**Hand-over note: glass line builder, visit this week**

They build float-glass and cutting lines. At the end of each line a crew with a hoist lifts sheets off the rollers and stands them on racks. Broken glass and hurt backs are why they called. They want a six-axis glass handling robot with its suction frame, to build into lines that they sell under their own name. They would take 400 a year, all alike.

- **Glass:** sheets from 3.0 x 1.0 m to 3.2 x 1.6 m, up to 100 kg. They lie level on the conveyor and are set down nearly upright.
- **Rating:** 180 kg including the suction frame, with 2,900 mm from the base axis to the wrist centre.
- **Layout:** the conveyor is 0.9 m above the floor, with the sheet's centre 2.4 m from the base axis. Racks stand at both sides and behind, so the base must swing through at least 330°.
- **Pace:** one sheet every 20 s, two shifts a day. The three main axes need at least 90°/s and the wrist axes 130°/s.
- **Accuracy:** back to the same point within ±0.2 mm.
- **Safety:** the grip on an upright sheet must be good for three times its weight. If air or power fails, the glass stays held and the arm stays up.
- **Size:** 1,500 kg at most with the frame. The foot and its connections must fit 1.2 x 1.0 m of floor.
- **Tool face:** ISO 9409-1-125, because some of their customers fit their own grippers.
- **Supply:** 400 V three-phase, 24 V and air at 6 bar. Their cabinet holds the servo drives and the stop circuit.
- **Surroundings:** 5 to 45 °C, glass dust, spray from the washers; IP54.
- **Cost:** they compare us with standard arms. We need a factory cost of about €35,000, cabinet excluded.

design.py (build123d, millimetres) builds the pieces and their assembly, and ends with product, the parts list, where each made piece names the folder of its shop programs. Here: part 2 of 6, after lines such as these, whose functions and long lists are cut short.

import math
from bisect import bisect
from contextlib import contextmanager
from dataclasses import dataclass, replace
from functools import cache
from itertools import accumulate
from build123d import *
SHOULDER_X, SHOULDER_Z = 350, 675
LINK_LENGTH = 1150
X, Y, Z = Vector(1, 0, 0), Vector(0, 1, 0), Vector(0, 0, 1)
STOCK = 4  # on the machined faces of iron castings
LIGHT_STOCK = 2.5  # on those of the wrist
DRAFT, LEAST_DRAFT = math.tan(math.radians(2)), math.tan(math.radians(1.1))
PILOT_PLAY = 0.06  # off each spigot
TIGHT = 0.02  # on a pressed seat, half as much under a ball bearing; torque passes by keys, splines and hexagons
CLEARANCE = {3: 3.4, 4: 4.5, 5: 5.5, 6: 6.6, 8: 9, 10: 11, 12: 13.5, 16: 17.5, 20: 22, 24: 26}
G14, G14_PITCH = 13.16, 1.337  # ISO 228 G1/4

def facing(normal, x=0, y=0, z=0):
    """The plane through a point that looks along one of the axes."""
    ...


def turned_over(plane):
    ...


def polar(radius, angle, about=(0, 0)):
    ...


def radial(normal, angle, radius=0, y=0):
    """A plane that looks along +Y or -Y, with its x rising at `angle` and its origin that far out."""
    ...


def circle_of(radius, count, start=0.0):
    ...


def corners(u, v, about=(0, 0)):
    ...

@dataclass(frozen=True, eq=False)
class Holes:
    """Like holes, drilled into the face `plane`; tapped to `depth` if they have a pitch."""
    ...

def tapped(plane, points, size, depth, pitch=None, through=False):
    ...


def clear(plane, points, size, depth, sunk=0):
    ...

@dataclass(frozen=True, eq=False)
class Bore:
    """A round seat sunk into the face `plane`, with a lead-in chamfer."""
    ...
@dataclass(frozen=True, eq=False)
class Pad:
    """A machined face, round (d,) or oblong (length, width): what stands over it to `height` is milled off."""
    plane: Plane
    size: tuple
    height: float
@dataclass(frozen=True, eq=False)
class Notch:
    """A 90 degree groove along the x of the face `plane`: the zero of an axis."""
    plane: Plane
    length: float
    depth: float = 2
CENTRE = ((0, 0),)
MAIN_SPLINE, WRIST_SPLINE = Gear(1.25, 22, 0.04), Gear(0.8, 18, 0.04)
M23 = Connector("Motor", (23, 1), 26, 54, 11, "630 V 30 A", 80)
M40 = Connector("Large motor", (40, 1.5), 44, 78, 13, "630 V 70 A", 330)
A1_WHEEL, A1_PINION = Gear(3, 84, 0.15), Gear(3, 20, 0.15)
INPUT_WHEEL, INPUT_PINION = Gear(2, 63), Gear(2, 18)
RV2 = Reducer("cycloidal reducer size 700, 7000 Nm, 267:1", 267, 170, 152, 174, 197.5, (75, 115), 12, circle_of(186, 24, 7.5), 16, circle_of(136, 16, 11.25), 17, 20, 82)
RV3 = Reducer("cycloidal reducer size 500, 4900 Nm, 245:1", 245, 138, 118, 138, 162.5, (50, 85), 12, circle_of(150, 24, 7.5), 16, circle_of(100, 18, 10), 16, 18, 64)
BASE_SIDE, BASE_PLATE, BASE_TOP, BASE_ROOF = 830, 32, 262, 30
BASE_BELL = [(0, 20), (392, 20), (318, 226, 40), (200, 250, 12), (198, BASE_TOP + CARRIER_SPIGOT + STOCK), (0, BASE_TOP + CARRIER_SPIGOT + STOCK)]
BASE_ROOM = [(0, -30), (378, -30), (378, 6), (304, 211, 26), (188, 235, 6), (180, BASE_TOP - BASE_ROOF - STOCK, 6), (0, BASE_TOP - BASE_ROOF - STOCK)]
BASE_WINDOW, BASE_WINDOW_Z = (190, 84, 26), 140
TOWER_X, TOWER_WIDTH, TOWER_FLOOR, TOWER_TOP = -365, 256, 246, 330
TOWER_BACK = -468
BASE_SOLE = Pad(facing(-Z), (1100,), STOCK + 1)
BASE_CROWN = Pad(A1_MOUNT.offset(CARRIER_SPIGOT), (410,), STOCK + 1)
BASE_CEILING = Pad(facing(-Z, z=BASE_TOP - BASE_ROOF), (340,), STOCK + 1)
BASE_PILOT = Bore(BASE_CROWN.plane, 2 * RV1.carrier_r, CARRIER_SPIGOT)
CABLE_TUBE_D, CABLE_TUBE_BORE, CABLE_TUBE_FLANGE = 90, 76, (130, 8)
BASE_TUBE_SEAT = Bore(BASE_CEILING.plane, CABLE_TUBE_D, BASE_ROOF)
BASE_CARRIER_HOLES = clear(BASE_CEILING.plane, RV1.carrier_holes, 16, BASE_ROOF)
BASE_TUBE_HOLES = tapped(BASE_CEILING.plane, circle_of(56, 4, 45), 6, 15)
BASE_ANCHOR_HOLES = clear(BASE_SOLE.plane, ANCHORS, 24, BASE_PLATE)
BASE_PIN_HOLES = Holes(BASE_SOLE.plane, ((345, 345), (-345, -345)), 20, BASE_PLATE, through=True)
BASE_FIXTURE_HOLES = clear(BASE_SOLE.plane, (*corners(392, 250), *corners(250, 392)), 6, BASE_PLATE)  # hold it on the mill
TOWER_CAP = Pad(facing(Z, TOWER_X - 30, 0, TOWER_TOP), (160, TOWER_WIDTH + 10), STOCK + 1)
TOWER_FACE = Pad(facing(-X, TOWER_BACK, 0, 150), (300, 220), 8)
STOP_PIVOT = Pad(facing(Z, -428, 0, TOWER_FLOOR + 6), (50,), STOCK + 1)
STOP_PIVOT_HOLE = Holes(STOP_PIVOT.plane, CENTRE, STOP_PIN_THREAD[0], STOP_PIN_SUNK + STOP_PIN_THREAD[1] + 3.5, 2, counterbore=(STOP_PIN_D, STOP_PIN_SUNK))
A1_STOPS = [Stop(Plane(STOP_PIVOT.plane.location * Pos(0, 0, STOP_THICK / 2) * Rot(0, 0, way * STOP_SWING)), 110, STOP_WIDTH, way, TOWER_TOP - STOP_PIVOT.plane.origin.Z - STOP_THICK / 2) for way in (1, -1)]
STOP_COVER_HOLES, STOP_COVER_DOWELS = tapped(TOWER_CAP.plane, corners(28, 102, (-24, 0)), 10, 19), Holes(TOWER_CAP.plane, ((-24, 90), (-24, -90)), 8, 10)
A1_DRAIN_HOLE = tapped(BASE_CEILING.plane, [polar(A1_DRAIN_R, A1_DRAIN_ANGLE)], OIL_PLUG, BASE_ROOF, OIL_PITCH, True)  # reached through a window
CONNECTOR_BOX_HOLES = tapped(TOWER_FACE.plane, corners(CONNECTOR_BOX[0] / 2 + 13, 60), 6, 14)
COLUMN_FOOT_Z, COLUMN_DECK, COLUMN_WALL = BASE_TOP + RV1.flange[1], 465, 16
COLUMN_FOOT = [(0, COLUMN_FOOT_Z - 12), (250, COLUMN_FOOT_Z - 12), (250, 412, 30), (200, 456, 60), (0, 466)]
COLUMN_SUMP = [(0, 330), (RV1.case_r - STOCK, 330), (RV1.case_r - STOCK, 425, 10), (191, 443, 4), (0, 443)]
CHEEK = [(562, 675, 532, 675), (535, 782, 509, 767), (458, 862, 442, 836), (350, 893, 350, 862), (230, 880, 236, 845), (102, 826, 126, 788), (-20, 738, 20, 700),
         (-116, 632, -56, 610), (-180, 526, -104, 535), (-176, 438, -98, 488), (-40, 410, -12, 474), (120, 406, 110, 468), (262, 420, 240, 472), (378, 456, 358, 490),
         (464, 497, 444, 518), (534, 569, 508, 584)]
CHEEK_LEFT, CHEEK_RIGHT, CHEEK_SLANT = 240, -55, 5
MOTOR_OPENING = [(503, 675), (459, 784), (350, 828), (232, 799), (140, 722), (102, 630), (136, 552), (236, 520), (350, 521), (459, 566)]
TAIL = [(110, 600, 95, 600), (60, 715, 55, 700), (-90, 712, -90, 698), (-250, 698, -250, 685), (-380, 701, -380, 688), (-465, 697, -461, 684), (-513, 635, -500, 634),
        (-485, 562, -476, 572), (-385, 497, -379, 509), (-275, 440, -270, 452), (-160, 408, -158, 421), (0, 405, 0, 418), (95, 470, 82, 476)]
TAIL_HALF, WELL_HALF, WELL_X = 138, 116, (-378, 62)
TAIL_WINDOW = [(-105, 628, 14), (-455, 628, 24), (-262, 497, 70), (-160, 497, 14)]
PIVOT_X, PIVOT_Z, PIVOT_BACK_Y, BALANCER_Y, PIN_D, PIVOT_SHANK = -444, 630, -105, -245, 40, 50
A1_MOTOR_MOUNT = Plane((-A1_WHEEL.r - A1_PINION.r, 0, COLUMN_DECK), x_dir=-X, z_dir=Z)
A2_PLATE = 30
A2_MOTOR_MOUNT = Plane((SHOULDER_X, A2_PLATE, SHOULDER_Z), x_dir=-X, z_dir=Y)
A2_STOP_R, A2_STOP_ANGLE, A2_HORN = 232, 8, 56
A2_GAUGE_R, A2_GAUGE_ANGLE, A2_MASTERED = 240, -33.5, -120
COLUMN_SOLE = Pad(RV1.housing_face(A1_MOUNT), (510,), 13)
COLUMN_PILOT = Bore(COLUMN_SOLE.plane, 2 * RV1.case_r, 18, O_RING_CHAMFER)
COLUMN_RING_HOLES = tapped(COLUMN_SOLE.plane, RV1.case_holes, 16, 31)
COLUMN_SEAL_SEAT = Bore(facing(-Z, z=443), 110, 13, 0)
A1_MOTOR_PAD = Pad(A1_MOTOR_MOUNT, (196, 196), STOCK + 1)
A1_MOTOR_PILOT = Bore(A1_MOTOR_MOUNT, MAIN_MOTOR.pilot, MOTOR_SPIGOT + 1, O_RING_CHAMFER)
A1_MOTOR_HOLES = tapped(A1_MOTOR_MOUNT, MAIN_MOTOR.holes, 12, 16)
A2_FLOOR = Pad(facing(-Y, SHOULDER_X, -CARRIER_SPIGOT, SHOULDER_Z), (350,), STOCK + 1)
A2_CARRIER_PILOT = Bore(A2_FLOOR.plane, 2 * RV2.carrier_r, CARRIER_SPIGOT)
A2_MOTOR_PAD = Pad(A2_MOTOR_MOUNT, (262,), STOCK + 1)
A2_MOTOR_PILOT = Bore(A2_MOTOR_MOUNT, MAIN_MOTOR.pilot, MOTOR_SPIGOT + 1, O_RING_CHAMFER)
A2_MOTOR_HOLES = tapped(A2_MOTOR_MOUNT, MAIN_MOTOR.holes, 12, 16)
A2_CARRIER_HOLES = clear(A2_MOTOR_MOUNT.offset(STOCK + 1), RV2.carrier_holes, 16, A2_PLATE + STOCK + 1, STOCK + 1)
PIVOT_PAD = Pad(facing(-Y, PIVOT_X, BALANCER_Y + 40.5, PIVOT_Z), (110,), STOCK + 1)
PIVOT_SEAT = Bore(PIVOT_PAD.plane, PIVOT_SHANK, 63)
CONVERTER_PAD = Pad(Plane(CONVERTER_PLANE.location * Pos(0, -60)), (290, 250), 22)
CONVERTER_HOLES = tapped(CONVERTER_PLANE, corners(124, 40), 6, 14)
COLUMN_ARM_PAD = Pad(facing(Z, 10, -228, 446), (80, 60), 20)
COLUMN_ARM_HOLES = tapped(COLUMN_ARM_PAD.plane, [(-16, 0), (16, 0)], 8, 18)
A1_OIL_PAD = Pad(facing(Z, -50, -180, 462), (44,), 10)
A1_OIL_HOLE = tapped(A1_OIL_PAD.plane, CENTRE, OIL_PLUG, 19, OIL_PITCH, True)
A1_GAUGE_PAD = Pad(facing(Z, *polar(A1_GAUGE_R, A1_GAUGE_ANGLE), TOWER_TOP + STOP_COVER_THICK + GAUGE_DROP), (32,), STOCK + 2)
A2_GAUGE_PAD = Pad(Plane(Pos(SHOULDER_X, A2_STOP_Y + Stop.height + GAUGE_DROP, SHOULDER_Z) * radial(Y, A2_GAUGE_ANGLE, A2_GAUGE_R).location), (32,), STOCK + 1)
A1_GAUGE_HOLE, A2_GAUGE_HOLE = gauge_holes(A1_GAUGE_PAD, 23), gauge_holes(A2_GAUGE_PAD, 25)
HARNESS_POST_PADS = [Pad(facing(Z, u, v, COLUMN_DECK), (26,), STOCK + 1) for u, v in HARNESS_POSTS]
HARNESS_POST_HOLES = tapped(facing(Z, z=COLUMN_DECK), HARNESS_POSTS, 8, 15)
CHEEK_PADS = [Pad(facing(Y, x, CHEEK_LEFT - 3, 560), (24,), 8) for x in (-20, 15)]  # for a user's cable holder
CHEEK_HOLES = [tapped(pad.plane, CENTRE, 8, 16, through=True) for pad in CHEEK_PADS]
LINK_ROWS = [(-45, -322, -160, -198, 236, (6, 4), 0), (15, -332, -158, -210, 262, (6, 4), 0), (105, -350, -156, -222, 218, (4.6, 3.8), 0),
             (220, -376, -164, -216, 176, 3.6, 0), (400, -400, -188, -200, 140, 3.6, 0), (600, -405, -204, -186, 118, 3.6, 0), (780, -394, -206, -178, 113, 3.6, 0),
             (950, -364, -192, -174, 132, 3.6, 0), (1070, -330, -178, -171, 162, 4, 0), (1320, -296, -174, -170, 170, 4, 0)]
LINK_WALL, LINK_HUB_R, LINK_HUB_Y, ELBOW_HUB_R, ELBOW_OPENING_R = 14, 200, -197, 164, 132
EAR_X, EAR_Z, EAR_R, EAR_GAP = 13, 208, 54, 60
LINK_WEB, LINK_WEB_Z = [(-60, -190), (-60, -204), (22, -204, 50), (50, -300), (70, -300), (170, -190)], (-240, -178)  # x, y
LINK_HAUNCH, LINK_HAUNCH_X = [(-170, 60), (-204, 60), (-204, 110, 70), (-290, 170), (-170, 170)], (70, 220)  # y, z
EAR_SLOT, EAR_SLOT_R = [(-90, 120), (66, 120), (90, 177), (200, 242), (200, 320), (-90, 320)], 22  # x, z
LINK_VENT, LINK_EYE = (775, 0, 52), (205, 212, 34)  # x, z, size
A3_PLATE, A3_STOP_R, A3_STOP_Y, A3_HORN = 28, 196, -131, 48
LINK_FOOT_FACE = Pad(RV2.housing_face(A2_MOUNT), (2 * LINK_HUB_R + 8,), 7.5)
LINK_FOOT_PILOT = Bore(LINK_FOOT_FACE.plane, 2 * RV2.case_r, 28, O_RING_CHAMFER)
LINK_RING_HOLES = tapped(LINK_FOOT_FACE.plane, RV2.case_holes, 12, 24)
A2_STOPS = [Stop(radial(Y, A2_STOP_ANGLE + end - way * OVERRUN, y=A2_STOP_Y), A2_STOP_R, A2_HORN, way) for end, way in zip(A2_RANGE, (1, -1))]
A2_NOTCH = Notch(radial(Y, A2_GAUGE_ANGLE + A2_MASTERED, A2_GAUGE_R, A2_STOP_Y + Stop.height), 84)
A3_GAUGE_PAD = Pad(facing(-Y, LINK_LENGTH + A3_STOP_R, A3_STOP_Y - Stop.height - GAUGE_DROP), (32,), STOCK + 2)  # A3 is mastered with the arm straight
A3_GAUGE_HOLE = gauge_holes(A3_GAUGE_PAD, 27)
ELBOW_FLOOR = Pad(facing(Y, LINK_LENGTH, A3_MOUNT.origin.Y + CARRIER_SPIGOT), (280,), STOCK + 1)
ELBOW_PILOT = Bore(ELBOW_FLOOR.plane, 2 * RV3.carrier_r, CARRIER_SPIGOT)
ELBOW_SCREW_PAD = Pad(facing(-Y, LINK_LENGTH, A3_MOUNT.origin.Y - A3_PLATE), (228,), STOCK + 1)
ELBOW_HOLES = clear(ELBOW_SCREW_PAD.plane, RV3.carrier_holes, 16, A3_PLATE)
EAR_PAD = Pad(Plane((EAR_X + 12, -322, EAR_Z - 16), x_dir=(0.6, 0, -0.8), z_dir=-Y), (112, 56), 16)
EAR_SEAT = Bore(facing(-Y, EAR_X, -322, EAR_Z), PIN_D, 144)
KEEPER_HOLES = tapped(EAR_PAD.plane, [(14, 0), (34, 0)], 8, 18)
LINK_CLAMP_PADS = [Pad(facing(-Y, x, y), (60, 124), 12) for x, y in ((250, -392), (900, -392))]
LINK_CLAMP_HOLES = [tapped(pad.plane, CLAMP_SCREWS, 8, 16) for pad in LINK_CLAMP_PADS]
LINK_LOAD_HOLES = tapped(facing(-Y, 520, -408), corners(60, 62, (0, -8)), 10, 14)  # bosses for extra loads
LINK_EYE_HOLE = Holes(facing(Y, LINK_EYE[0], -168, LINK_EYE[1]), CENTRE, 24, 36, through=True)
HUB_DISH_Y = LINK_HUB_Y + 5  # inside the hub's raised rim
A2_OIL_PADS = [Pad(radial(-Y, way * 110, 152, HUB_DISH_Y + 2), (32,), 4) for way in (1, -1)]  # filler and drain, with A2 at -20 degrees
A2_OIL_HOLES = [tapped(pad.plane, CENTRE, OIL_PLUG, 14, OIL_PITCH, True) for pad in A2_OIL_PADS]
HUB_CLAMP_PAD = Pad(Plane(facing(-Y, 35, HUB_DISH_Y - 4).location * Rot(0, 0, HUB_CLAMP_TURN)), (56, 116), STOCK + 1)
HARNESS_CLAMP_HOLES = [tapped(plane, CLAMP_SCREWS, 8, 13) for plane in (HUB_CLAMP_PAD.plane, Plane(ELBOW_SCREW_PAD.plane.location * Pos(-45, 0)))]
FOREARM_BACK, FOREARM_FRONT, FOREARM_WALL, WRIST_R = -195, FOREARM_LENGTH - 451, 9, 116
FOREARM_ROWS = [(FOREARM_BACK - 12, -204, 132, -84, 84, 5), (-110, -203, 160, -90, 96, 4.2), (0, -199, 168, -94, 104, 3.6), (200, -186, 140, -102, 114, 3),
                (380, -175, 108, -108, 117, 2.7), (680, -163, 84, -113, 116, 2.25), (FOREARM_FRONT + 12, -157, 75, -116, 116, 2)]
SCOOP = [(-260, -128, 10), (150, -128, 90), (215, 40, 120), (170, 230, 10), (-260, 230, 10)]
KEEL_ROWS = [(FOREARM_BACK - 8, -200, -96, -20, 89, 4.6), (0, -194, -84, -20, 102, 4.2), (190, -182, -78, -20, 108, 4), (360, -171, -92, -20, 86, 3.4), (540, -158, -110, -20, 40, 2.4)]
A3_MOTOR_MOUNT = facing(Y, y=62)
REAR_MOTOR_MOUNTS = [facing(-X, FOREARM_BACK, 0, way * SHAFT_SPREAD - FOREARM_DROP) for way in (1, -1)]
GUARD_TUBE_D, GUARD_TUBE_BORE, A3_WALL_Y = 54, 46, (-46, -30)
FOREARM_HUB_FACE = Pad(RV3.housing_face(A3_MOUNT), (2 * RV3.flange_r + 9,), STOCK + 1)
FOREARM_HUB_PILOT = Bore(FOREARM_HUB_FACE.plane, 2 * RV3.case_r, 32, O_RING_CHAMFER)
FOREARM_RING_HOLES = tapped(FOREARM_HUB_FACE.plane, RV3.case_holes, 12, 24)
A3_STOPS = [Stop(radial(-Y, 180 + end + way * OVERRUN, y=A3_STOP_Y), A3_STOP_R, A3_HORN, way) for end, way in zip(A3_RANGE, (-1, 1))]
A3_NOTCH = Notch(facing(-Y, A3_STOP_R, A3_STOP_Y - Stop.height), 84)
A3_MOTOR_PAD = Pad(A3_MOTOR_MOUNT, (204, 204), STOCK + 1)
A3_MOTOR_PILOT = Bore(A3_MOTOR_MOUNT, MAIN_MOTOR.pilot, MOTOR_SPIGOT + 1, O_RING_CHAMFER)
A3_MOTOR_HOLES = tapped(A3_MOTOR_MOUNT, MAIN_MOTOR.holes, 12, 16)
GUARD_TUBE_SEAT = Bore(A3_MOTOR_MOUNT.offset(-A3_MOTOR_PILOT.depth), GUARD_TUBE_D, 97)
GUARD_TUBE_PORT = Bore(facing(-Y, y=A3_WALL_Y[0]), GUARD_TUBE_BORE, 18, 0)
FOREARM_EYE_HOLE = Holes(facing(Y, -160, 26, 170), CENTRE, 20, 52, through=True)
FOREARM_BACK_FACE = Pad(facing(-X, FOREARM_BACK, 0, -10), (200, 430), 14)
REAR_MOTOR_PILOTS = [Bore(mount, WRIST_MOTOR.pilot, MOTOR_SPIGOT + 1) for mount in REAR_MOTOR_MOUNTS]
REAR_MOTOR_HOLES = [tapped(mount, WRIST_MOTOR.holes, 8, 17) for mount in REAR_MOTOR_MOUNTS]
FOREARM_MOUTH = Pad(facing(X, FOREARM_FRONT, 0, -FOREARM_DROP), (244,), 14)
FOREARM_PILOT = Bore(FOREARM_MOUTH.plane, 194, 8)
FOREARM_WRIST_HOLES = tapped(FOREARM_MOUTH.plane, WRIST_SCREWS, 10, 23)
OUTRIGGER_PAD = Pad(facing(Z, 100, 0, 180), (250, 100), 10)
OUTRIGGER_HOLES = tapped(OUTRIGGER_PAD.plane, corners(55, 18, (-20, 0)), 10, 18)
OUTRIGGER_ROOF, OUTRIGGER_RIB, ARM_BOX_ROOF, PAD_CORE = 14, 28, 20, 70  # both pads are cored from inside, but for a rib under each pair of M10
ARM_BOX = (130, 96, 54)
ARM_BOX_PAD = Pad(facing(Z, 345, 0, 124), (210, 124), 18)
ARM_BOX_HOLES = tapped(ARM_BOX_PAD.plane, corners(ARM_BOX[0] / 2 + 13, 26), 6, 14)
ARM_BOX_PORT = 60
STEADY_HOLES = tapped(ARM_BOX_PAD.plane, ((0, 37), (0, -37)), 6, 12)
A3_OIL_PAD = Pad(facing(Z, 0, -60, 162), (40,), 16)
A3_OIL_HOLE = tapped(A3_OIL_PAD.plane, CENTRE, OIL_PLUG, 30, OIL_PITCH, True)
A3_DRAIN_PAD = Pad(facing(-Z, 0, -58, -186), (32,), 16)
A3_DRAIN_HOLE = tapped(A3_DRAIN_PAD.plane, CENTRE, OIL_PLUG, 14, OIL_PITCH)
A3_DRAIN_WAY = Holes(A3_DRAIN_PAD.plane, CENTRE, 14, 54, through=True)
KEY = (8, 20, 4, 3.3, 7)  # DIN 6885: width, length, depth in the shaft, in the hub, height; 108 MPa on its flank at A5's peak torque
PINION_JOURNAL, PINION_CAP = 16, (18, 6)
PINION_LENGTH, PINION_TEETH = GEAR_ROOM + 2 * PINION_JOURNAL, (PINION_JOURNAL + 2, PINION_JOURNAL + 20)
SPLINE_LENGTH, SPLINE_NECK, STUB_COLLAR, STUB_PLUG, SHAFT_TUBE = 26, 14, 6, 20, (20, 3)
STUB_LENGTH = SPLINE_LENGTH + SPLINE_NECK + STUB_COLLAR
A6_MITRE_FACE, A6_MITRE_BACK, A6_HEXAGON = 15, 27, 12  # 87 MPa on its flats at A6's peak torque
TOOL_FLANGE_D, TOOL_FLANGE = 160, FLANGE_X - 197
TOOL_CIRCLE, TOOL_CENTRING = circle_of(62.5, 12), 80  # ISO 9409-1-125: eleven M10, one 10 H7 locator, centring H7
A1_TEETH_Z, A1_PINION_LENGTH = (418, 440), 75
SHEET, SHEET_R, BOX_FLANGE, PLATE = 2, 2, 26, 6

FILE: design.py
CORNER_GAP = 0.2  # root gap at the corners of each cover, which are welded shut up to the roof
GASKET, GASKET_FITTED = 3, 2.4
GROMMET_HOLE, GROMMET_BORE = 36, 31
GLAND_SIZES = {20: (24, 24, 12), 40: (46, 36, 16)}  # EN 62444, M20x1.5 and M40x1.5: across flats, height, length of the thread
CABLE_GLANDS = {"8": (20, CENTRE, (8,)), "11": (20, CENTRE, (11,)), "13": (20, CENTRE, (13,)), "28": (40, CENTRE, (28,)),  # thread, places and sizes of its cables
                "3x8": (40, circle_of(8, 3, 90), (8, 8, 8)), "3 way": (40, circle_of(8, 3, 90), (M40.cable, M23.cable, M23.cable)), "4 way": (40, circle_of(8.5, 4), (8, 8, 11, 8)),
                "13+3x11": (40, circle_of(9.5, 4, 45), (M40.cable, M23.cable, M23.cable, M23.cable))}
# What passes A1 lies loose, with no conduit or ties: PUR robot cables and a PUR air hose, greased, rated for 360 degrees of twist a metre either way
TRUNK_GLANDS = ("13+3x11", "13", "13", "8", "8", "13")  # the motor cables of A3 to A6, of A1 and of A2; data, bus and air
TRUNK_BEND_R, TRUNK_FOOT_Z = 100, 150  # they hang in a bow in the base, and rise straight from its end
TRUNK_BOW_X, TRUNK_BOW_Y = -270, (-30, 4, 32, -23, 4, 46)  # where they pass each other on the way down
TRUNK_IN_TUBE = ((0, -21), (-22, 4), (22, 4), (0, 4), (-12, 22), (8, 22))
TRUNK_ON_COLUMN = ((0, -30), (-32, 4), (32, 4), (0, 14), (-18, 42), (16, 42))
POWER_SOCKET_AT, POWER_SOCKET_WINDOW = (0, -28), (112, 36)  # rectangular connector, size 24B
POWER_SOCKET_SCREWS = corners(65, 16, POWER_SOCKET_AT)
PANEL_SPOTS, PANEL_THREAD = ((-50, 40), (0, 40), (50, 40)), (20, 1.5)  # data, bus, air
TRUNK_ON_BASE = ((-36, -24), (10, -28), (44, -28), *PANEL_SPOTS)
EARTH_HOLE = tapped(TOWER_FACE.plane, [(60, -70)], 8, 16)
PANEL_STUD, ARM_BOX_STUD = (-20, -70), (55, 30)  # earth studs of the two covers over 400 V
CONVERTER_BOX, CONVERTER_GLAND_AT = (180, 110, 46), (57, 22)
CONVERTER_COVER_SCREWS = corners(CONVERTER_BOX[0] / 2 + 13, 18)
CONVERTER_CLAMP_AT = (-100, -122)
BOARD_SIZE, BOARD_AT, BOARD_LIFT = (110, 92, 1.6), (-29, 0), 10
BOARD_SCREWS = corners(50, 41)
BOARD_SOCKETS = {"data": -31, "arm": -7, "A1": 17, "A2": 29}
BOARD_PEGS = [(BOARD_SIZE[0] / 2 - 2.9, y + way * (15.9 if name == "arm" else 3.9)) for name, y in BOARD_SOCKETS.items() for way in (1, -1)]  # of the JST PUD headers
ARM_BOX_GLANDS = {"11": (-1, -28), "28": (-1, 28), "3 way": (1, -28), "3x8": (1, 28)}  # side, x
DISTRIBUTOR, DISTRIBUTOR_SCREWS = (100, 32, 42), ((10, 0), (40, 0))
DISTRIBUTOR_Z, DISTRIBUTOR_GAP = ARM_BOX[2] - SHEET - DISTRIBUTOR[2], (ARM_BOX[1] - DISTRIBUTOR[1]) / 2 - SHEET
ARM_BOX_GLAND_Z = 25
HARNESS_CLAMP, HARNESS_LANES = 20, {28: -10, 11: 18}  # height of a shell; the places of the sleeved motor cables and the resolver cable in it
ARM_THICK, HOSE_ARM_REACH = 10, 140
OUTRIGGER_KNEE, OUTRIGGER_RISE, OUTRIGGER_REACH, OUTRIGGER_BACK, OUTRIGGER_BEND_R = 170, 5, 490, -95, 20
OUTRIGGER_CLAMP_X, POST_HEIGHT = 100, 40

# ---------------------------------------------------------------- suction frame, from the flange
ADAPTER, ADAPTER_RECESS = (520, 300, 28), 3
PROFILE, SLOT, SLOT_LIP, SLOT_DEPTH = (40, 80), 8.1, 4.5, 12.2  # slot 8 profile
BEAM_LENGTH, BEAM_Y, CROSSBAR_LENGTH, CROSSBAR_X = 2840, 300, 800, (-1330, -220, 220, 1330)
CROSSBAR_TOP = ADAPTER_RECESS - ADAPTER[2]
BEAM_TOP = CROSSBAR_TOP - PROFILE[1]
ADAPTER_PILOT = Bore(facing(Z, z=ADAPTER_RECESS), TOOL_FLANGE_D + PILOT_PLAY, ADAPTER_RECESS)
ADAPTER_FLANGE_HOLES, ADAPTER_LOCATOR = clear(facing(Z), TOOL_CIRCLE[1:], 10, -CROSSBAR_TOP), Holes(facing(Z), TOOL_CIRCLE[:1], 10, 12)
ADAPTER_BAR_HOLES = clear(ADAPTER_PILOT.plane, [(x, y) for x in CROSSBAR_X[1:3] for y in (-120, 0, 120)], 8, ADAPTER[2], 3)
CROSSBAR_HOLES = clear(facing(Z), ((BEAM_Y, 0), (-BEAM_Y, 0)), 8, PROFILE[1], 15)
CUP_X, CUP_REACH, CUP_BRACKET, CUP_SCREWS = (-1250, -750, -250, 250, 750, 1250), 75, 10, ((24, 0), (-24, 0))
CUP_D = 150  # twelve hold 110 kg of upright glass three times over by friction if it is dry; wet glass needs a ledge
STEM_TOP, STEM_FOOT = 62, -128  # from the bracket's underside
MANIFOLD, MANIFOLD_X, GALLERY_Y = (120, 50, 30), (380, -830), 14
MANIFOLD_TOP = facing(Z, z=MANIFOLD[2])
MANIFOLD_HOLES = clear(MANIFOLD_TOP, ((36, 0), (-36, 0)), 8, MANIFOLD[2], 10)
MANIFOLD_OUTLETS = [tapped(plane, CENTRE, G14, 11, G14_PITCH) for plane in (facing(X, 60, GALLERY_Y, 14), facing(Y, 0, 30, 14), facing(-X, -60, GALLERY_Y, 14))]
MANIFOLD_GALLERY = [Holes(MANIFOLD_OUTLETS[k].plane, CENTRE, 8, 61) for k in (0, 2)]
MANIFOLD_INLET = Holes(MANIFOLD_TOP, ((0, GALLERY_Y),), 8, 14, counterbore=(14, 1.5))  # with the recess of the ejector's O-ring
EJECTOR, EJECTOR_HOLES = (116, 34, 62), tapped(MANIFOLD_TOP, ((20, 2), (-20, 2)), 4, 10)
VALVE_BOX, VALVE_BOX_X, VALVE_BOX_GROMMET_Z = (330, 150, 136), 740, 56
VALVE_BOX_INBOARD = 50  # the plunger beside it rises freely
VALVE_BOX_GROMMETS = ((1, -20), (-1, -50), (-1, 10))
VALVE_COVER_SCREWS, VALVE_PLATE_SCREWS = corners(VALVE_BOX[0] / 2 + 13, 50), ((130, VALVE_BOX_INBOARD), (-130, VALVE_BOX_INBOARD))
VALVE_SCREWS, HOSE_INLET = corners(72, 24, (-20, 0)), (50, 60)  # M50 conduit fitting, height
VALVE_GAUGE_PORT = tapped(facing(Y, -20, 60, VALVE_BOX_GROMMET_Z), CENTRE, G14, 11, G14_PITCH)
SENSOR_X, SENSOR_BRACKET, SENSOR_BEND_R, SENSOR_SCREWS = 1376, (80, 160, 70), 10, ((0, 20), (0, 60))  # the sensor is 18 off the glass with flat cups and the plungers right in
SENSOR_SEAT = Plane((0, SENSOR_BRACKET[1] - PLATE, SENSOR_BRACKET[2] - 22), x_dir=X, z_dir=-Y)


# ================================================================ features
def outline(points, plane=Plane.XY):
    """A sketch through corners (u, v), or (u, v, radius) where they are rounded."""
    with BuildSketch() as sketch:
        with BuildLine():
            Polyline([p[:2] for p in points], close=True)
        make_face()
        for u, v, radius in (p for p in points if len(p) > 2):
            fillet(sketch.vertices().sort_by_distance((u, v, 0))[0], radius)
    return plane.location * sketch.sketch.face()


def turned(profile, plane=Plane.XY):
    """The profile (r, z), revolved about the plane's normal."""
    return plane.location * Solid.revolve(outline(profile, Plane.XZ), 360, Axis.Z)


def prism(points, plane, height):
    return Solid.extrude(outline(points, plane), plane.z_dir * height)


def rod(plane, d, height):
    return Solid.make_cylinder(d / 2, height, plane)


def boss(plane, d, height, edge=3):
    """A drafted round boss, d across at its top."""
    return turned([(0, 0), (d / 2 + DRAFT * height, 0), (d / 2, height, edge), (0, height)], plane)


def gable(plane, z0, z1, reach, pull=Z):
    """The room between two levels of a plane that stands along the pull; both are drafted from a ridge on the parting."""
    side, lean = Plane(plane.origin, x_dir=plane.z_dir, z_dir=plane.z_dir.cross(pull)), LEAST_DRAFT * reach
    return prism([(z0 - lean, 0), (z0, -reach), (z1, -reach), (z1 + lean, 0), (z1, reach), (z0, reach)], side.offset(-2 * reach), 4 * reach)


def drum(plane, d, z0, z1, pull=Z):
    """A cylinder that lies in the parting, with drafted ends."""
    return rod(plane.offset(z0 - 10), d, z1 - z0 + 20) & gable(plane, z0, z1, d / 2 + 1, pull)


def block(plane, length, width, height, radius, draft=DRAFT):
    """A drafted block with round corners, length by width at its top."""
    rims = [outline([(u, v, radius + grow) for u, v in corners(length / 2 + grow, width / 2 + grow)], plane.offset(z)) for z, grow in ((0, draft * height), (height, 0))]
    return Solid.make_loft([rim.outer_wire() for rim in rims], True)


def loop(points, spans=4):
    """A closed smooth curve through the points."""
    points, count = [Vector(p) for p in points], len(points)
    knots = [round(k * count / spans) for k in range(spans + 1)]
    way = lambda k: (points[(k + 1) % count] - points[k - 1]) * (2 / 3) - (points[(k + 2) % count] - points[k - 2]) / 12
    return Wire([Edge.make_spline([points[k % count] for k in range(a, b + 1)], [way(a), way(b)], parameters=list(range(b - a + 1)), scale=False)
                 for a, b in zip(knots, knots[1:])])


def inset(points, by):
    """A counter-clockwise outline, drawn in."""
    ways = [(Vector(b) - Vector(a)).normalized() for a, b in zip(points[-1:] + points[:-1], points[1:] + points[:1])]
    return [(u - by * way.Y, v + by * way.X) for (u, v), way in zip(points, ways)]


def cushion(rows, y, shoulder, slant=0.0, wall=0.0):
    """A body that rises from its side outline on y = 0 to a flat face at y, over a round shoulder; with wall, the room in it."""
    rim, face = inset([r[:2] for r in rows], wall), inset([r[2:] for r in rows], wall)
    high, lean = abs(y) - wall, 0.3

    def ring(share, rise):
        points = [(a + (c - a) * share, b + (d - b) * share) for (a, b), (c, d) in zip(rim, face)]
        return loop([(u, math.copysign(rise, y) * (1 - u * math.tan(math.radians(slant)) / high), v) for u, v in points])

    turns = [k * math.pi / 12 for k in range(7)]
    rings = [ring(lean + (1 - lean) * (1 - math.cos(t)), high - shoulder * (1 - math.sin(0.94 * t) / math.sin(0.47 * math.pi))) for t in turns]
    return Solid.make_loft([ring(0, 0), rings[0]], True).fuse(Solid.make_loft(rings))


def section(x, y0, y1, z0, z1, n, mid, slope):
    """The outline across X at x: y0 to y1 wide at height mid, z0 to z1 high. n: 2 an ellipse, 6 nearly square."""
    y, half, edges = (y0 + y1) / 2, (y1 - y0) / 2, []
    for high, power in zip((z1 - mid, z0 - mid), n):
        lean = min(slope * abs(high), 0.6 * half)
        turns = [k * math.pi / 400 for k in range(401)]
        rise = [abs(math.sin(t)) ** (2 / power) if 0 < k < 400 else 0 for k, t in enumerate(turns)]
        fine = [(x, y + (half - lean * r) * math.copysign(abs(math.cos(t)) ** (2 / power), math.cos(t)), mid + high * r) for t, r in zip(turns, rise)]
        run = [0, *accumulate(math.dist(a, b) for a, b in zip(fine, fine[1:]))]
        spots = [(bisect(run, s := run[-1] * k / 12) - 1, s) for k in range(1, 12)]
        between = [Vector(fine[i]) + (Vector(fine[i + 1]) - Vector(fine[i])) * ((s - run[i]) / (run[i + 1] - run[i])) for i, s in spots]
        ways = [Vector(0, -lean, way * high).normalized() * (run[-1] / 12) for way in (1, -1)]
        edges.append(Edge.make_spline([Vector(fine[0]), *between, Vector(fine[-1])], ways, parameters=list(range(13)), scale=False))
    return Wire(edges)


def even(rows, count):
    """Rows at even steps, on curves that pass through the given ones and never overshoot them."""
    flat = [(*r[:5], *(r[5] if isinstance(r[5], tuple) else (r[5], r[5])), r[6]) for r in rows]
    steps = [math.hypot(b[0] - a[0], max(abs(v - u) for u, v in zip(a[1:5], b[1:5]))) for a, b in zip(flat, flat[1:])]
    rates = [[(v - u) / h for u, v in zip(a, b)] for a, b, h in zip(flat, flat[1:], steps)]
    slopes = [rates[0], *([2 * p * q / (p + q) if p * q > 0 else 0 for p, q in zip(a, b)] for a, b in zip(rates, rates[1:])), rates[-1]]
    out = []
    for i in range(count):
        s, k = i * sum(steps) / (count - 1), 0
        while k < len(steps) - 1 and s > steps[k]:
            s, k = s - steps[k], k + 1
        t, h = s / steps[k], steps[k]
        r = [(1 + 2 * t) * (1 - t) ** 2 * a + t * (1 - t) ** 2 * h * p + t * t * (3 - 2 * t) * b + t * t * (t - 1) * h * q
             for a, b, p, q in zip(flat[k], flat[k + 1], slopes[k], slopes[k + 1])]
        out.append((*r[:5], (r[5], r[6]), r[7]))
    return out


def limb(rows, wall=0.0, barrel=0.0, nose=0.0, count=20, at=Plane.XY):
    """A smooth body along X through rows; with wall, the room in it. barrel rounds its far end about Y, where its outside falls in by nose."""
    rows = [(x, y0 + wall, y1 - wall, z0 + wall, z1 - wall, n, mid) for x, y0, y1, z0, z1, n, mid in rows]
    if barrel:
        x, y0, y1, z0, z1, n, mid = rows.pop()
        for f in (1, 0.99, 0.97, 0.93, 0.87, 0.8, 0.7, 0.6, 0.5, 0.4, 0.3, 0.2, 0.12):
            out = math.sqrt(1 - f * f)
            rows.append((x - barrel * (1 - out), y0 + nose * out, y1, z0 * f, z1 * f, n, mid))
    return Solid.make_loft([at.location * section(*row, DRAFT) for row in even(rows, count)])


def stop_lug(stop, length):
    """The cast lug behind a buffer, drafted from its top."""
    top = stop.frame.offset(stop.height + STOCK)
    rim = [(*tuple(top.to_local_coords(stop.beside(u, v).origin))[:2], r) for u, v, r in ((28, -2.5, 4), (18, 26, 20), (-10, 50, 20), (-85, 50, 4), (-70, -2.5, 4))]
    wire = outline(rim).outer_wire()
    return Solid.make_loft([top.location * wire, top.offset(-length).location * wire.offset_2d(LEAST_DRAFT * length)], True)


def cuts(*features):
    """What the machines take out for these pads, notches, bores and holes."""
    tools = []
    for f in features:
        if isinstance(f, Pad):
            tools.append(rod(f.plane, f.size[0], f.height) if len(f.size) == 1 else prism([(u, v, 10) for u, v in corners(f.size[0] / 2, f.size[1] / 2)], f.plane, f.height))
        elif isinstance(f, Notch):
            tools.append(f.plane.location * prism([(0, -f.depth), (f.depth + 1, 1), (-f.depth - 1, 1)], facing(X, -f.length / 2), f.length))
        elif isinstance(f, Bore):
            mouth = [(f.d / 2, -f.lead), (f.d / 2 + f.lead, 0)] if f.lead else [(f.d / 2, 0)]
            tools.append(turned([(0, -f.depth), (f.d / 2, -f.depth), *mouth, (0, 0)], f.plane))
        else:
            r, core, drilled = f.d / 2, (f.d - f.pitch) / 2, f.depth + 2 * f.pitch
            floor = [(0, -drilled), (core, -drilled), (core, -f.depth)] if f.pitch and not f.through else [(0, -f.depth)]
            mouth = [(r, -f.counterbore[1]), (f.counterbore[0] / 2, -f.counterbore[1]), (f.counterbore[0] / 2, 0)] if f.counterbore else [(r, 0)]
            hole = turned([*floor, (r, -f.depth), *mouth, (0, 0)])
            tools += [place * hole for place in f.places()]
    return tools


def machine(*features):
    """Cuts the features from the part in hand."""
    add(cuts(*features), mode=Mode.SUBTRACT)


# ================================================================ main castings
@cache
def base_outside():
    half, pad = BASE_SIDE / 2, 255
    quarter = [(half - 22, pad - 50, 40), (half, pad, 30), (half, half - 70, 30), (half - 70, half, 30), (pad, half, 30), (pad - 50, half - 22, 40)]
    rim = [(*tuple(Vector(u, v).rotate(Axis.Z, turn))[:2], r) for turn in (0, 90, 180, 270) for u, v, r in quarter]
    face = [(*tuple(A1_STOPS[0].beside(along, -STOCK).origin)[:2], 5) for along in (34, -116)]
    jaw = [(TOWER_BACK - 2, TOWER_WIDTH / 2 - 1, 10), (face[0][0] - 10, TOWER_WIDTH / 2 - 1, 6), *face]
    with BuildPart() as part:
        extrude(outline(rim, facing(Z, z=-STOCK)), BASE_PLATE + STOCK, dir=Z, taper=3)
        fillet(part.edges().group_by(Axis.Z)[-1], 5)
        add(turned(BASE_BELL))
        add(block(facing(Z, TOWER_BACK + 92, 0, -STOCK), 190, TOWER_WIDTH, TOWER_FLOOR + STOCK, 10, LEAST_DRAFT))
        extrude(outline([(u, -v, r) for u, v, r in jaw] + jaw[::-1], facing(Z, z=TOWER_FLOOR)), TOWER_TOP + STOCK - TOWER_FLOOR, dir=Z, taper=1.2)
        add(boss(STOP_PIVOT.plane.offset(-8), 44, 8 + STOCK, 1))
    return part.part


@cache
def base_rooms():
    with BuildPart() as rooms:
        add(turned(BASE_ROOM))
        add(rod(facing(Z, z=200), CABLE_TUBE_D - 2 * STOCK, 100))
        for turn in (45, 135, 225, 315):
            add(Rot(0, 0, turn) * block(facing(-X, 395, 0, BASE_WINDOW_Z), *BASE_WINDOW[:2], 130, BASE_WINDOW[2]))
        add(block(facing(X, TOWER_BACK - 40, 0, 135), 140, 130, 250, 24))  # cable way
        add(block(facing(Z, TOWER_X, 0, -30), 150, 216, 238, 20))
    return rooms.part


def make_base():
    with BuildPart() as part:
        add(base_outside())
        add(base_rooms(), mode=Mode.SUBTRACT)
        machine(BASE_SOLE, BASE_CROWN, BASE_CEILING, TOWER_CAP)
        machine(BASE_PILOT, TOWER_FACE, STOP_PIVOT, *(stop.flank for stop in A1_STOPS))
        machine(BASE_TUBE_SEAT, BASE_CARRIER_HOLES, BASE_TUBE_HOLES, BASE_ANCHOR_HOLES, BASE_PIN_HOLES, BASE_FIXTURE_HOLES)
        machine(STOP_PIVOT_HOLE, *(stop.holes for stop in A1_STOPS), STOP_COVER_HOLES, STOP_COVER_DOWELS, A1_DRAIN_HOLE, CONNECTOR_BOX_HOLES, EARTH_HOLE)
    return part.part


@cache
def column_outside():
    shoulder = Pos(SHOULDER_X, 0, SHOULDER_Z)
    with BuildPart() as part:
        add(cushion(CHEEK, CHEEK_LEFT, 70, CHEEK_SLANT))
        add(cushion([(*row[:2], *face) for row, face in zip(CHEEK, inset([row[:2] for row in CHEEK], 10))], CHEEK_RIGHT, 10))
        add([cushion(TAIL, way * TAIL_HALF, 12) for way in (1, -1)])
        add(turned(COLUMN_FOOT) & gable(Plane.XY, COLUMN_FOOT_Z - 1, 500, 251, Y))
        add(boss(facing(-Y, PIVOT_X, -100, PIVOT_Z), 100, -PIVOT_PAD.plane.origin.Y + STOCK - 100))
        add(boss(facing(Y, PIVOT_X, 100, PIVOT_Z), 104, 46, 6))
        add(shoulder * block(radial(-Y, A2_STOP_ANGLE, A2_STOP_R), 58, A2_HORN - 1, 110, 6, LEAST_DRAFT))  # horn of the A2 stop, and its ribs
        add(shoulder * block(radial(-Y, A2_STOP_ANGLE, A2_STOP_R - 28), 60, A2_HORN + 24, 50, 12))
        add(shoulder * block(radial(Y, A2_STOP_ANGLE, A2_STOP_R - 26), 60, 20, 40, 6, 0.45))
        add([shoulder * block(radial(way * Y, A2_GAUGE_ANGLE, A2_GAUGE_R - 18), 76, 40, height, 19) for way, height in ((1, 2), (-1, 26))])  # for the A2 cartridge
        add(block(facing(-Y, 10, -100, 422), 64, 56, 146, 8))  # for the hose arm
        add(block(facing(-Y, -50, -100, 445), 38, 40, 98, 8))  # oil filler
        add(block(facing(Y, *A1_GAUGE_PAD.plane.origin + (0, -120, -8)), 38, 24, 140, 5, LEAST_DRAFT))  # for the A1 cartridge
    return part.part


@cache
def column_rooms():
    """The hollow of the cheek and the motor well, which are one core, and the oil room over the A1 reducer."""
    deck = COLUMN_DECK + STOCK
    mouth = [loop([(u, CHEEK_LEFT + y - u * math.tan(math.radians(CHEEK_SLANT)), v) for u, v in inset(MOTOR_OPENING, -flare)]) for y, flare in ((-40, 0), (-7, 0), (-2, 3), (1, 9))]
    with BuildPart() as rooms:
        add(cushion(CHEEK, CHEEK_LEFT, 70 - COLUMN_WALL, CHEEK_SLANT, COLUMN_WALL))
        extrude(Face(loop([(u, 0, v) for u, v in inset([row[:2] for row in CHEEK], COLUMN_WALL)])), -CHEEK_RIGHT - COLUMN_WALL, dir=-Y)
        add(rod(facing(-Y, SHOULDER_X, A2_PLATE + STOCK, SHOULDER_Z), 412, 100), mode=Mode.SUBTRACT)
        split(bisect_by=facing(Z, z=deck))
        add(Solid.make_loft(mouth, True))
        add(prism([(u, v, 16) for u, v in corners((WELL_X[1] - WELL_X[0]) / 2, WELL_HALF, (sum(WELL_X) / 2, 0))], facing(Z, z=deck), 380))
        add(prism(TAIL_WINDOW, facing(-Y, y=-WELL_HALF + 5), 40))
        add(prism(TAIL_WINDOW, facing(-Y, y=WELL_HALF + 35), 40) - cushion(CHEEK, CHEEK_LEFT, 70, CHEEK_SLANT))
        add(turned(COLUMN_SUMP))
        add(rod(facing(Z, z=430), CABLE_TUBE_D + 8, 50))
        add(rod(A1_MOTOR_MOUNT.offset(-50), 76, 60))
        add(rod(A2_MOTOR_MOUNT.offset(-50), 90, 60))
        add(rod(A2_FLOOR.plane.offset(STOCK), 2 * RV2.case_r + 12, 80))
        add(rod(facing(Y, PIVOT_X, PIVOT_BACK_Y, PIVOT_Z), 66, 290))
        add(rod(facing(-Y, PIVOT_X, -100, PIVOT_Z), PIN_D - 2 * STOCK, 150))
    return rooms.part


def make_column():
    with BuildPart() as part:
        add(column_outside())
        add(column_rooms(), mode=Mode.SUBTRACT)
        machine(COLUMN_SOLE, A1_MOTOR_PAD, A2_FLOOR, A2_MOTOR_PAD, PIVOT_PAD, CONVERTER_PAD, COLUMN_ARM_PAD, A1_OIL_PAD, A1_GAUGE_PAD, A2_GAUGE_PAD, *HARNESS_POST_PADS, *CHEEK_PADS)
        machine(COLUMN_PILOT, COLUMN_SEAL_SEAT, A1_MOTOR_PILOT, A2_CARRIER_PILOT, A2_MOTOR_PILOT, PIVOT_SEAT)
        machine(COLUMN_RING_HOLES, A1_MOTOR_HOLES, A2_MOTOR_HOLES, A2_CARRIER_HOLES, CONVERTER_HOLES, COLUMN_ARM_HOLES, A1_OIL_HOLE)
        machine(A1_GAUGE_HOLE, A2_GAUGE_HOLE, HARNESS_POST_HOLES, *CHEEK_HOLES)
    return part.part

@cache
def link_outside():
    face = LINK_FOOT_FACE.plane.origin.Y + STOCK
    eye_x, eye_z, eye_r = LINK_EYE
    with BuildPart() as part:
        add(limb(LINK_ROWS, barrel=170, nose=56, count=40))
        add(turned([(0, LINK_HUB_Y - 5), (LINK_HUB_R, LINK_HUB_Y - 5, 20), (LINK_HUB_R, face + 9), (0, face + 9)], facing(Y)) & gable(facing(Y), LINK_HUB_Y, face - 2, LINK_HUB_R + 1))
        add(drum(facing(Y, LINK_LENGTH), 2 * ELBOW_HUB_R - 2, -215, -160))
        add([stop_lug(stop, 132) - rod(facing(Y, y=face), LINK_FOOT_FACE.size[0] + 2, 60) for stop in A2_STOPS])
        add(block(facing(Y, LINK_LENGTH - A3_STOP_R - 4, -220), 56, A3_HORN - 1, 112, 6, LEAST_DRAFT))  # horn of the A3 stop
        add(block(Plane(A3_GAUGE_PAD.plane.location * Pos(-18, 0, -26)), 76, 40, 26 + STOCK, 19))  # for the A3 cartridge
        add(prism([(eye_x - 62, 130), (eye_x + 62, 130), (eye_x + 28, eye_z + eye_r, 30), (eye_x - 28, eye_z + eye_r, 30)], facing(-Y, y=-172), 28))  # lifting eye
        add(rod(turned_over(LINK_EYE_HOLE.plane), 52, LINK_EYE_HOLE.depth))
        add([block(pad.plane.offset(-46), 46, 108, 46 + STOCK, 10) for pad in LINK_CLAMP_PADS])
        add([boss(Plane(place), 28, 24) for place in LINK_LOAD_HOLES.places(-24)])
    return part.part


def link_arch():
    """The arch under which the link arm's outer wall ends, and the round of the ear beside it."""
    ear = EAR_X, EAR_Z
    with BuildSketch() as sketch:
        with BuildLine():
            round_end = ThreePointArc(polar(EAR_R, 105, ear), polar(EAR_R, 200, ear), polar(EAR_R, 300, ear))
            ThreePointArc(round_end @ 1, (112, -20), (-10, -225))
            Polyline((-10, -225), (-70, -225), (-70, 275), (EAR_X, 275), round_end @ 0)
        make_face()
    return sketch.sketch.face()


@cache
def link_rooms():
    slot = prism([(u, v, EAR_SLOT_R + 4) for u, v in EAR_SLOT], facing(-Y, y=BALANCER_Y + EAR_GAP / 2), EAR_GAP)
    dish_d = 2 * LINK_HUB_R - 52
    with BuildPart() as rooms:
        add(limb([(40, -337, -157, -212, 170, 3.8, 0), (130, -355, -158, -220, 176, 3.8, 0), *LINK_ROWS[3:-1]], LINK_WALL))
        add([block(pad.plane.offset(-30), 60, 120, 30, 10) for pad in LINK_CLAMP_PADS], mode=Mode.SUBTRACT)
        add([boss(Plane(place), 30, 28) for place in LINK_LOAD_HOLES.places(-28)], mode=Mode.SUBTRACT)
        extrude(facing(-Y, y=-150).location * link_arch(), 230, dir=-Y)
        add(rod(facing(Y, y=LINK_HUB_Y - 7), 2 * LINK_HUB_R + 6, 100), mode=Mode.SUBTRACT)
        add(prism(LINK_WEB, facing(Z, z=LINK_WEB_Z[0]), LINK_WEB_Z[1] - LINK_WEB_Z[0]), mode=Mode.SUBTRACT)
        add(prism(LINK_HAUNCH, facing(X, LINK_HAUNCH_X[0]), LINK_HAUNCH_X[1] - LINK_HAUNCH_X[0]) - rod(facing(-Y), dish_d, 300), mode=Mode.SUBTRACT)
        add(rod(facing(-Y, y=HUB_DISH_Y), dish_d, 12) - block(HUB_CLAMP_PAD.plane.offset(-6), 44, 104, 6 + STOCK, 8))
        add(rod(turned_over(ELBOW_SCREW_PAD.plane.offset(STOCK)), 2 * ELBOW_HUB_R, 100), mode=Mode.SUBTRACT)
        add(slot.fillet(EAR_SLOT_R, slot.edges().filter_by(Plane.XZ)))
        add(rod(ELBOW_SCREW_PAD.plane.offset(STOCK), 2 * ELBOW_OPENING_R, 170))
        add(rod(facing(Y, LINK_VENT[0], -240, LINK_VENT[1]), LINK_VENT[2], 70))
        add(rod(ELBOW_FLOOR.plane.offset(STOCK), 2 * RV3.case_r + 10, 60))
        add(rod(facing(Y, y=-RV2.length - 6), 2 * (RV2.case_r - STOCK), 110))
    return rooms.part


def make_link_arm():
    with BuildPart() as part:
        add(link_outside())
        add(link_rooms(), mode=Mode.SUBTRACT)
        machine(LINK_FOOT_FACE, ELBOW_FLOOR, ELBOW_SCREW_PAD, EAR_PAD, *LINK_CLAMP_PADS, *A2_OIL_PADS, HUB_CLAMP_PAD, A3_GAUGE_PAD, *(stop.top for stop in A2_STOPS))
        machine(LINK_FOOT_PILOT, ELBOW_PILOT, EAR_SEAT, A2_NOTCH, *(stop.flank for stop in A2_STOPS))
        machine(LINK_RING_HOLES, ELBOW_HOLES, LINK_EYE_HOLE, KEEPER_HOLES, *LINK_CLAMP_HOLES, LINK_LOAD_HOLES, *A2_OIL_HOLES, *HARNESS_CLAMP_HOLES, A3_GAUGE_HOLE, *(stop.holes for stop in A2_STOPS))
    return part.part


def forearm_body(rows, wall=0.0):
    return limb([(x, -z1, -z0, y0, y1, n, 0) for x, z0, z1, y0, y1, n in rows], wall, at=facing(Y))


def scoop(wall=0.0):
    """The hollow in the forearm's left side in which the A3 motor stands."""
    floor = A3_MOTOR_MOUNT.origin.Y + STOCK - wall
    rims = [outline(SCOOP, facing(-Y, y=y)).outer_wire().offset_2d(grow + wall) for y, grow in ((floor, 1), (floor + 70, 46))]
    return Solid.make_loft(rims, True)


@cache
def forearm_outside():
    back, front = FOREARM_BACK - LIGHT_STOCK, FOREARM_FRONT + LIGHT_STOCK
    hub_y = -FOREARM_HUB_FACE.plane.origin.Y + STOCK
    with BuildPart() as part:
        add([forearm_body(FOREARM_ROWS), forearm_body(KEEL_ROWS)])
        add(scoop(), mode=Mode.SUBTRACT)
        add(boss(facing(-Y, y=-2), 2 * RV3.flange_r, hub_y - 2))
        add(block(facing(-Y, 0, -2, -166), 34, 2 * (20 + STOCK), 74, 8))  # for the oil drain
        add([stop_lug(stop, 156) - boss(facing(Y, y=-hub_y - 60), FOREARM_HUB_FACE.size[0] + 3, 60, 1) for stop in A3_STOPS])
        for way in (1, -1):
            add(block(facing(way * Y, 100, 0, 150), 220, 2 * (30 + STOCK), 36, 8))  # for the outrigger
            add(block(facing(way * Y, ARM_BOX_PAD.plane.origin.X, 0, 102), 186, 2 * (22 + STOCK), 52, 8))
            add(block(facing(way * Y, -160, 0, 150), 56, 90, 26, 20))  # lifting lug
        add(prism([(back - 3, 0), (back + 1, -170), (front - 1, -170), (front + 3, 0), (front, 130), (back, 130)], facing(Z, z=-300), 600), mode=Mode.INTERSECT)
    return part.part


@cache
def forearm_rooms():
    with BuildPart() as rooms:
        add(forearm_body(FOREARM_ROWS, FOREARM_WALL))
        split(bisect_by=facing(X, FOREARM_BACK + 26))
        split(bisect_by=facing(-X, FOREARM_FRONT - 36))
        add(scoop(FOREARM_WALL + 3), mode=Mode.SUBTRACT)
        add(rod(A3_MOTOR_MOUNT.offset(-28), 244, 60), mode=Mode.SUBTRACT)
        add(rod(facing(-Y, y=A3_WALL_Y[1]), 2 * RV3.flange_r + 6, 100), mode=Mode.SUBTRACT)
        add([stop_lug(stop, 104) for stop in A3_STOPS], mode=Mode.SUBTRACT)
        add(block(facing(Y, 0, -110, -180), 40, 70, 74, 8), mode=Mode.SUBTRACT)  # round the oil drain
        add(block(ARM_BOX_PAD.plane.offset(-PAD_CORE), 160, 78, PAD_CORE, 10))
        add(block(ARM_BOX_PAD.plane.offset(-ARM_BOX_ROOF), ARM_BOX_PAD.size[0] + 2 * FOREARM_WALL, 110, 60, 10), mode=Mode.SUBTRACT)
        add(Pos(10, 0) * block(OUTRIGGER_PAD.plane.offset(-PAD_CORE), 174, 46, PAD_CORE - OUTRIGGER_ROOF, 10))
        add([Pos(x, 0) * block(OUTRIGGER_PAD.plane.offset(-OUTRIGGER_RIB), 26, 72, OUTRIGGER_RIB, 10) for x, _ in OUTRIGGER_HOLES.points[:2]], mode=Mode.SUBTRACT)
        add(rod(FOREARM_MOUTH.plane.offset(-50), FOREARM_PILOT.d - 4, 130))
        add([rod(mount.offset(-40), 64, 100) for mount in REAR_MOTOR_MOUNTS])
        add(rod(ARM_BOX_PAD.plane.offset(-44), ARM_BOX_PORT, 100))
        add(rod(facing(-Y, y=A3_WALL_Y[0]), 2 * (RV3.case_r - STOCK), 90))
    return rooms.part


def make_forearm():
    with BuildPart() as part:
        add(forearm_outside())
        add(forearm_rooms(), mode=Mode.SUBTRACT)
        machine(FOREARM_HUB_FACE, A3_MOTOR_PAD, FOREARM_BACK_FACE, FOREARM_MOUTH, OUTRIGGER_PAD, ARM_BOX_PAD, A3_OIL_PAD, A3_DRAIN_PAD, *(stop.top for stop in A3_STOPS))
        machine(FOREARM_HUB_PILOT, A3_MOTOR_PILOT, GUARD_TUBE_PORT, *REAR_MOTOR_PILOTS, FOREARM_PILOT, A3_DRAIN_WAY, A3_NOTCH, *(stop.flank for stop in A3_STOPS))
        machine(GUARD_TUBE_SEAT, FOREARM_RING_HOLES, A3_MOTOR_HOLES, *REAR_MOTOR_HOLES, FOREARM_WRIST_HOLES, OUTRIGGER_HOLES, ARM_BOX_HOLES, A3_OIL_HOLE)
        machine(STEADY_HOLES, FOREARM_EYE_HOLE, A3_DRAIN_HOLE, *(stop.holes for stop in A3_STOPS))
    return part.part


# ================================================================ gears and shafts
# Flanks are hobbed to size and hardened; only the seats are ground, as the shop has no gear grinder. The backlash leaves room for the quench
def shaft(*steps, start=0.0, lead=0.5):
    """The outside (r, z) of a stepped shaft with chamfered ends; a step is (diameter, the z at which it ends)."""
    points, z = [], start
    for d, end in steps:
        points += [(d / 2, z), (d / 2, end)]
        z = end
    (first, _), (last, _) = points[0], points[-1]
    return [(first - lead, start), (first, start + abs(lead)), *points[1:-1], (last, z - abs(lead)), (last - lead, z)]


def bore(*steps, start=0.0, lead=0.5):
    return shaft(*steps, start=start, lead=-lead)


def lathe(outside, inside=None):
    """Revolves a piece from its outside and its bore."""
    revolve(outline(outside + (inside or [(0, outside[0][1]), (0, outside[-1][1])])[::-1], Plane.XZ), Axis.Z)


def flank(gear, stretch=1.0):
    """Radius and half angle of a tooth from its root to its tip; stretch makes it the back cone's tooth of a bevel gear."""
    r, pressure = gear.r * stretch, math.radians(20)
    base, root, tip = r * math.cos(pressure), r - 1.25 * gear.module, r + gear.module
    involute = lambda angle: math.tan(angle) - angle
    half = lambda at: math.degrees((math.pi * gear.module / 2 - gear.backlash) / (2 * r) + involute(pressure) - involute(math.acos(min(1, base / at))))
    start = max(base, root)
    return [(at, half(at)) for at in ([root] if root < base else []) + [start, 0.6 * start + 0.4 * tip, tip]]


def teeth(gear, side=None):
    """The toothed outline, with a tooth on +X."""
    side = side or flank(gear)
    up, down = [polar(r, -a) for r, a in side], [polar(r, a) for r, a in side[::-1]]
    pitch = 360 / gear.teeth
    with BuildLine() as tooth:
        if len(side) > 3:
            Line(*up[:2])
            Line(*down[-2:])
        ThreePointArc(*up[-3:])
        ThreePointArc(up[-1], (side[-1][0], 0), down[0])
        ThreePointArc(*down[:3])
        Line(down[-1], polar(side[0][0], pitch - side[0][1]))
    return Face(Wire([edge.rotate(Axis.Z, k * pitch) for k in range(gear.teeth) for edge in tooth.edges()]))


def cut_teeth(gear, z0, z1):
    add(Pos(0, 0, z0) * Solid.extrude(Face(Wire.make_circle(gear.tip + 2), [teeth(gear, [*flank(gear)[:-1], (gear.tip + 0.01, flank(gear)[-1][1])]).outer_wire()]), Z * (z1 - z0)), mode=Mode.SUBTRACT)


def spline_socket(gear):
    """The corners of the broached bore that takes a splined shaft."""
    side = flank(replace(gear, backlash=-0.08))
    side = [(side[-3][0] + 0.05, side[-3][1] + 0.2), (side[-2][0], side[-2][1] + 0.2), (gear.tip + 0.15, side[-1][1] - 0.3)]
    return [polar(r, k * 360 / gear.teeth + way * a) for k in range(gear.teeth) for way in (-1, 1) for r, a in side[::-way]]


def keyseat(d, z):
    """A closed keyway on the +X side of a shaft."""
    with BuildSketch(Plane((d / 2 - KEY[2], 0, z), x_dir=Z, z_dir=X)) as slot:
        SlotOverall(KEY[1], KEY[0])
    extrude(slot.sketch, KEY[0], mode=Mode.SUBTRACT)


def keyed_bore(d):
    return Face(Wire.make_circle(d / 2)) + outline(corners(d / 4, KEY[0] / 2, (d / 4 + KEY[3], 0)))


def hexagon_face(across):
    return outline(circle_of(across / math.sqrt(3), 6))


def cut_hexagon(z0, z1):
    """The flats that drive an A6 mitre gear."""
    add(Pos(0, 0, z0) * Solid.extrude(Face(Wire.make_circle(A6_HEXAGON), [hexagon_face(A6_HEXAGON).outer_wire()]), Z * (z1 - z0)), mode=Mode.SUBTRACT)


SPLINE_NECK_D = 2 * WRIST_SPLINE.root - 0.2
A1_PINION_OUTSIDE = shaft((2 * A1_PINION.tip, A1_TEETH_Z[1] - A1_TEETH_Z[0]), (2 * MAIN_SPLINE.root - 0.2, A1_PINION_LENGTH - 30), (2 * MAIN_SPLINE.tip, A1_PINION_LENGTH))
A1_PINION_INSIDE = bore((15, 9), (CLEARANCE[8], A1_PINION_LENGTH))
PINION_OUTSIDE = shaft((25 + TIGHT / 2, PINION_JOURNAL), (28.5, PINION_TEETH[0]), (2 * INPUT_PINION.tip, PINION_TEETH[1]), (28.5, PINION_LENGTH - PINION_JOURNAL), (25 + TIGHT / 2, PINION_LENGTH))
STUB_OUTSIDE = shaft((2 * WRIST_SPLINE.tip, SPLINE_LENGTH), (SPLINE_NECK_D, SPLINE_LENGTH + SPLINE_NECK), (SHAFT_TUBE[0], STUB_LENGTH),
                     (SHAFT_TUBE[0] - 2 * SHAFT_TUBE[1] - 0.2, STUB_LENGTH + STUB_PLUG))
STUB_OUTSIDE[5:6] = [(WRIST_SPLINE.tip, STUB_LENGTH - STUB_COLLAR), (SHAFT_TUBE[0] / 2, STUB_LENGTH - STUB_COLLAR / 2)]  # lead-in for the steady's bush
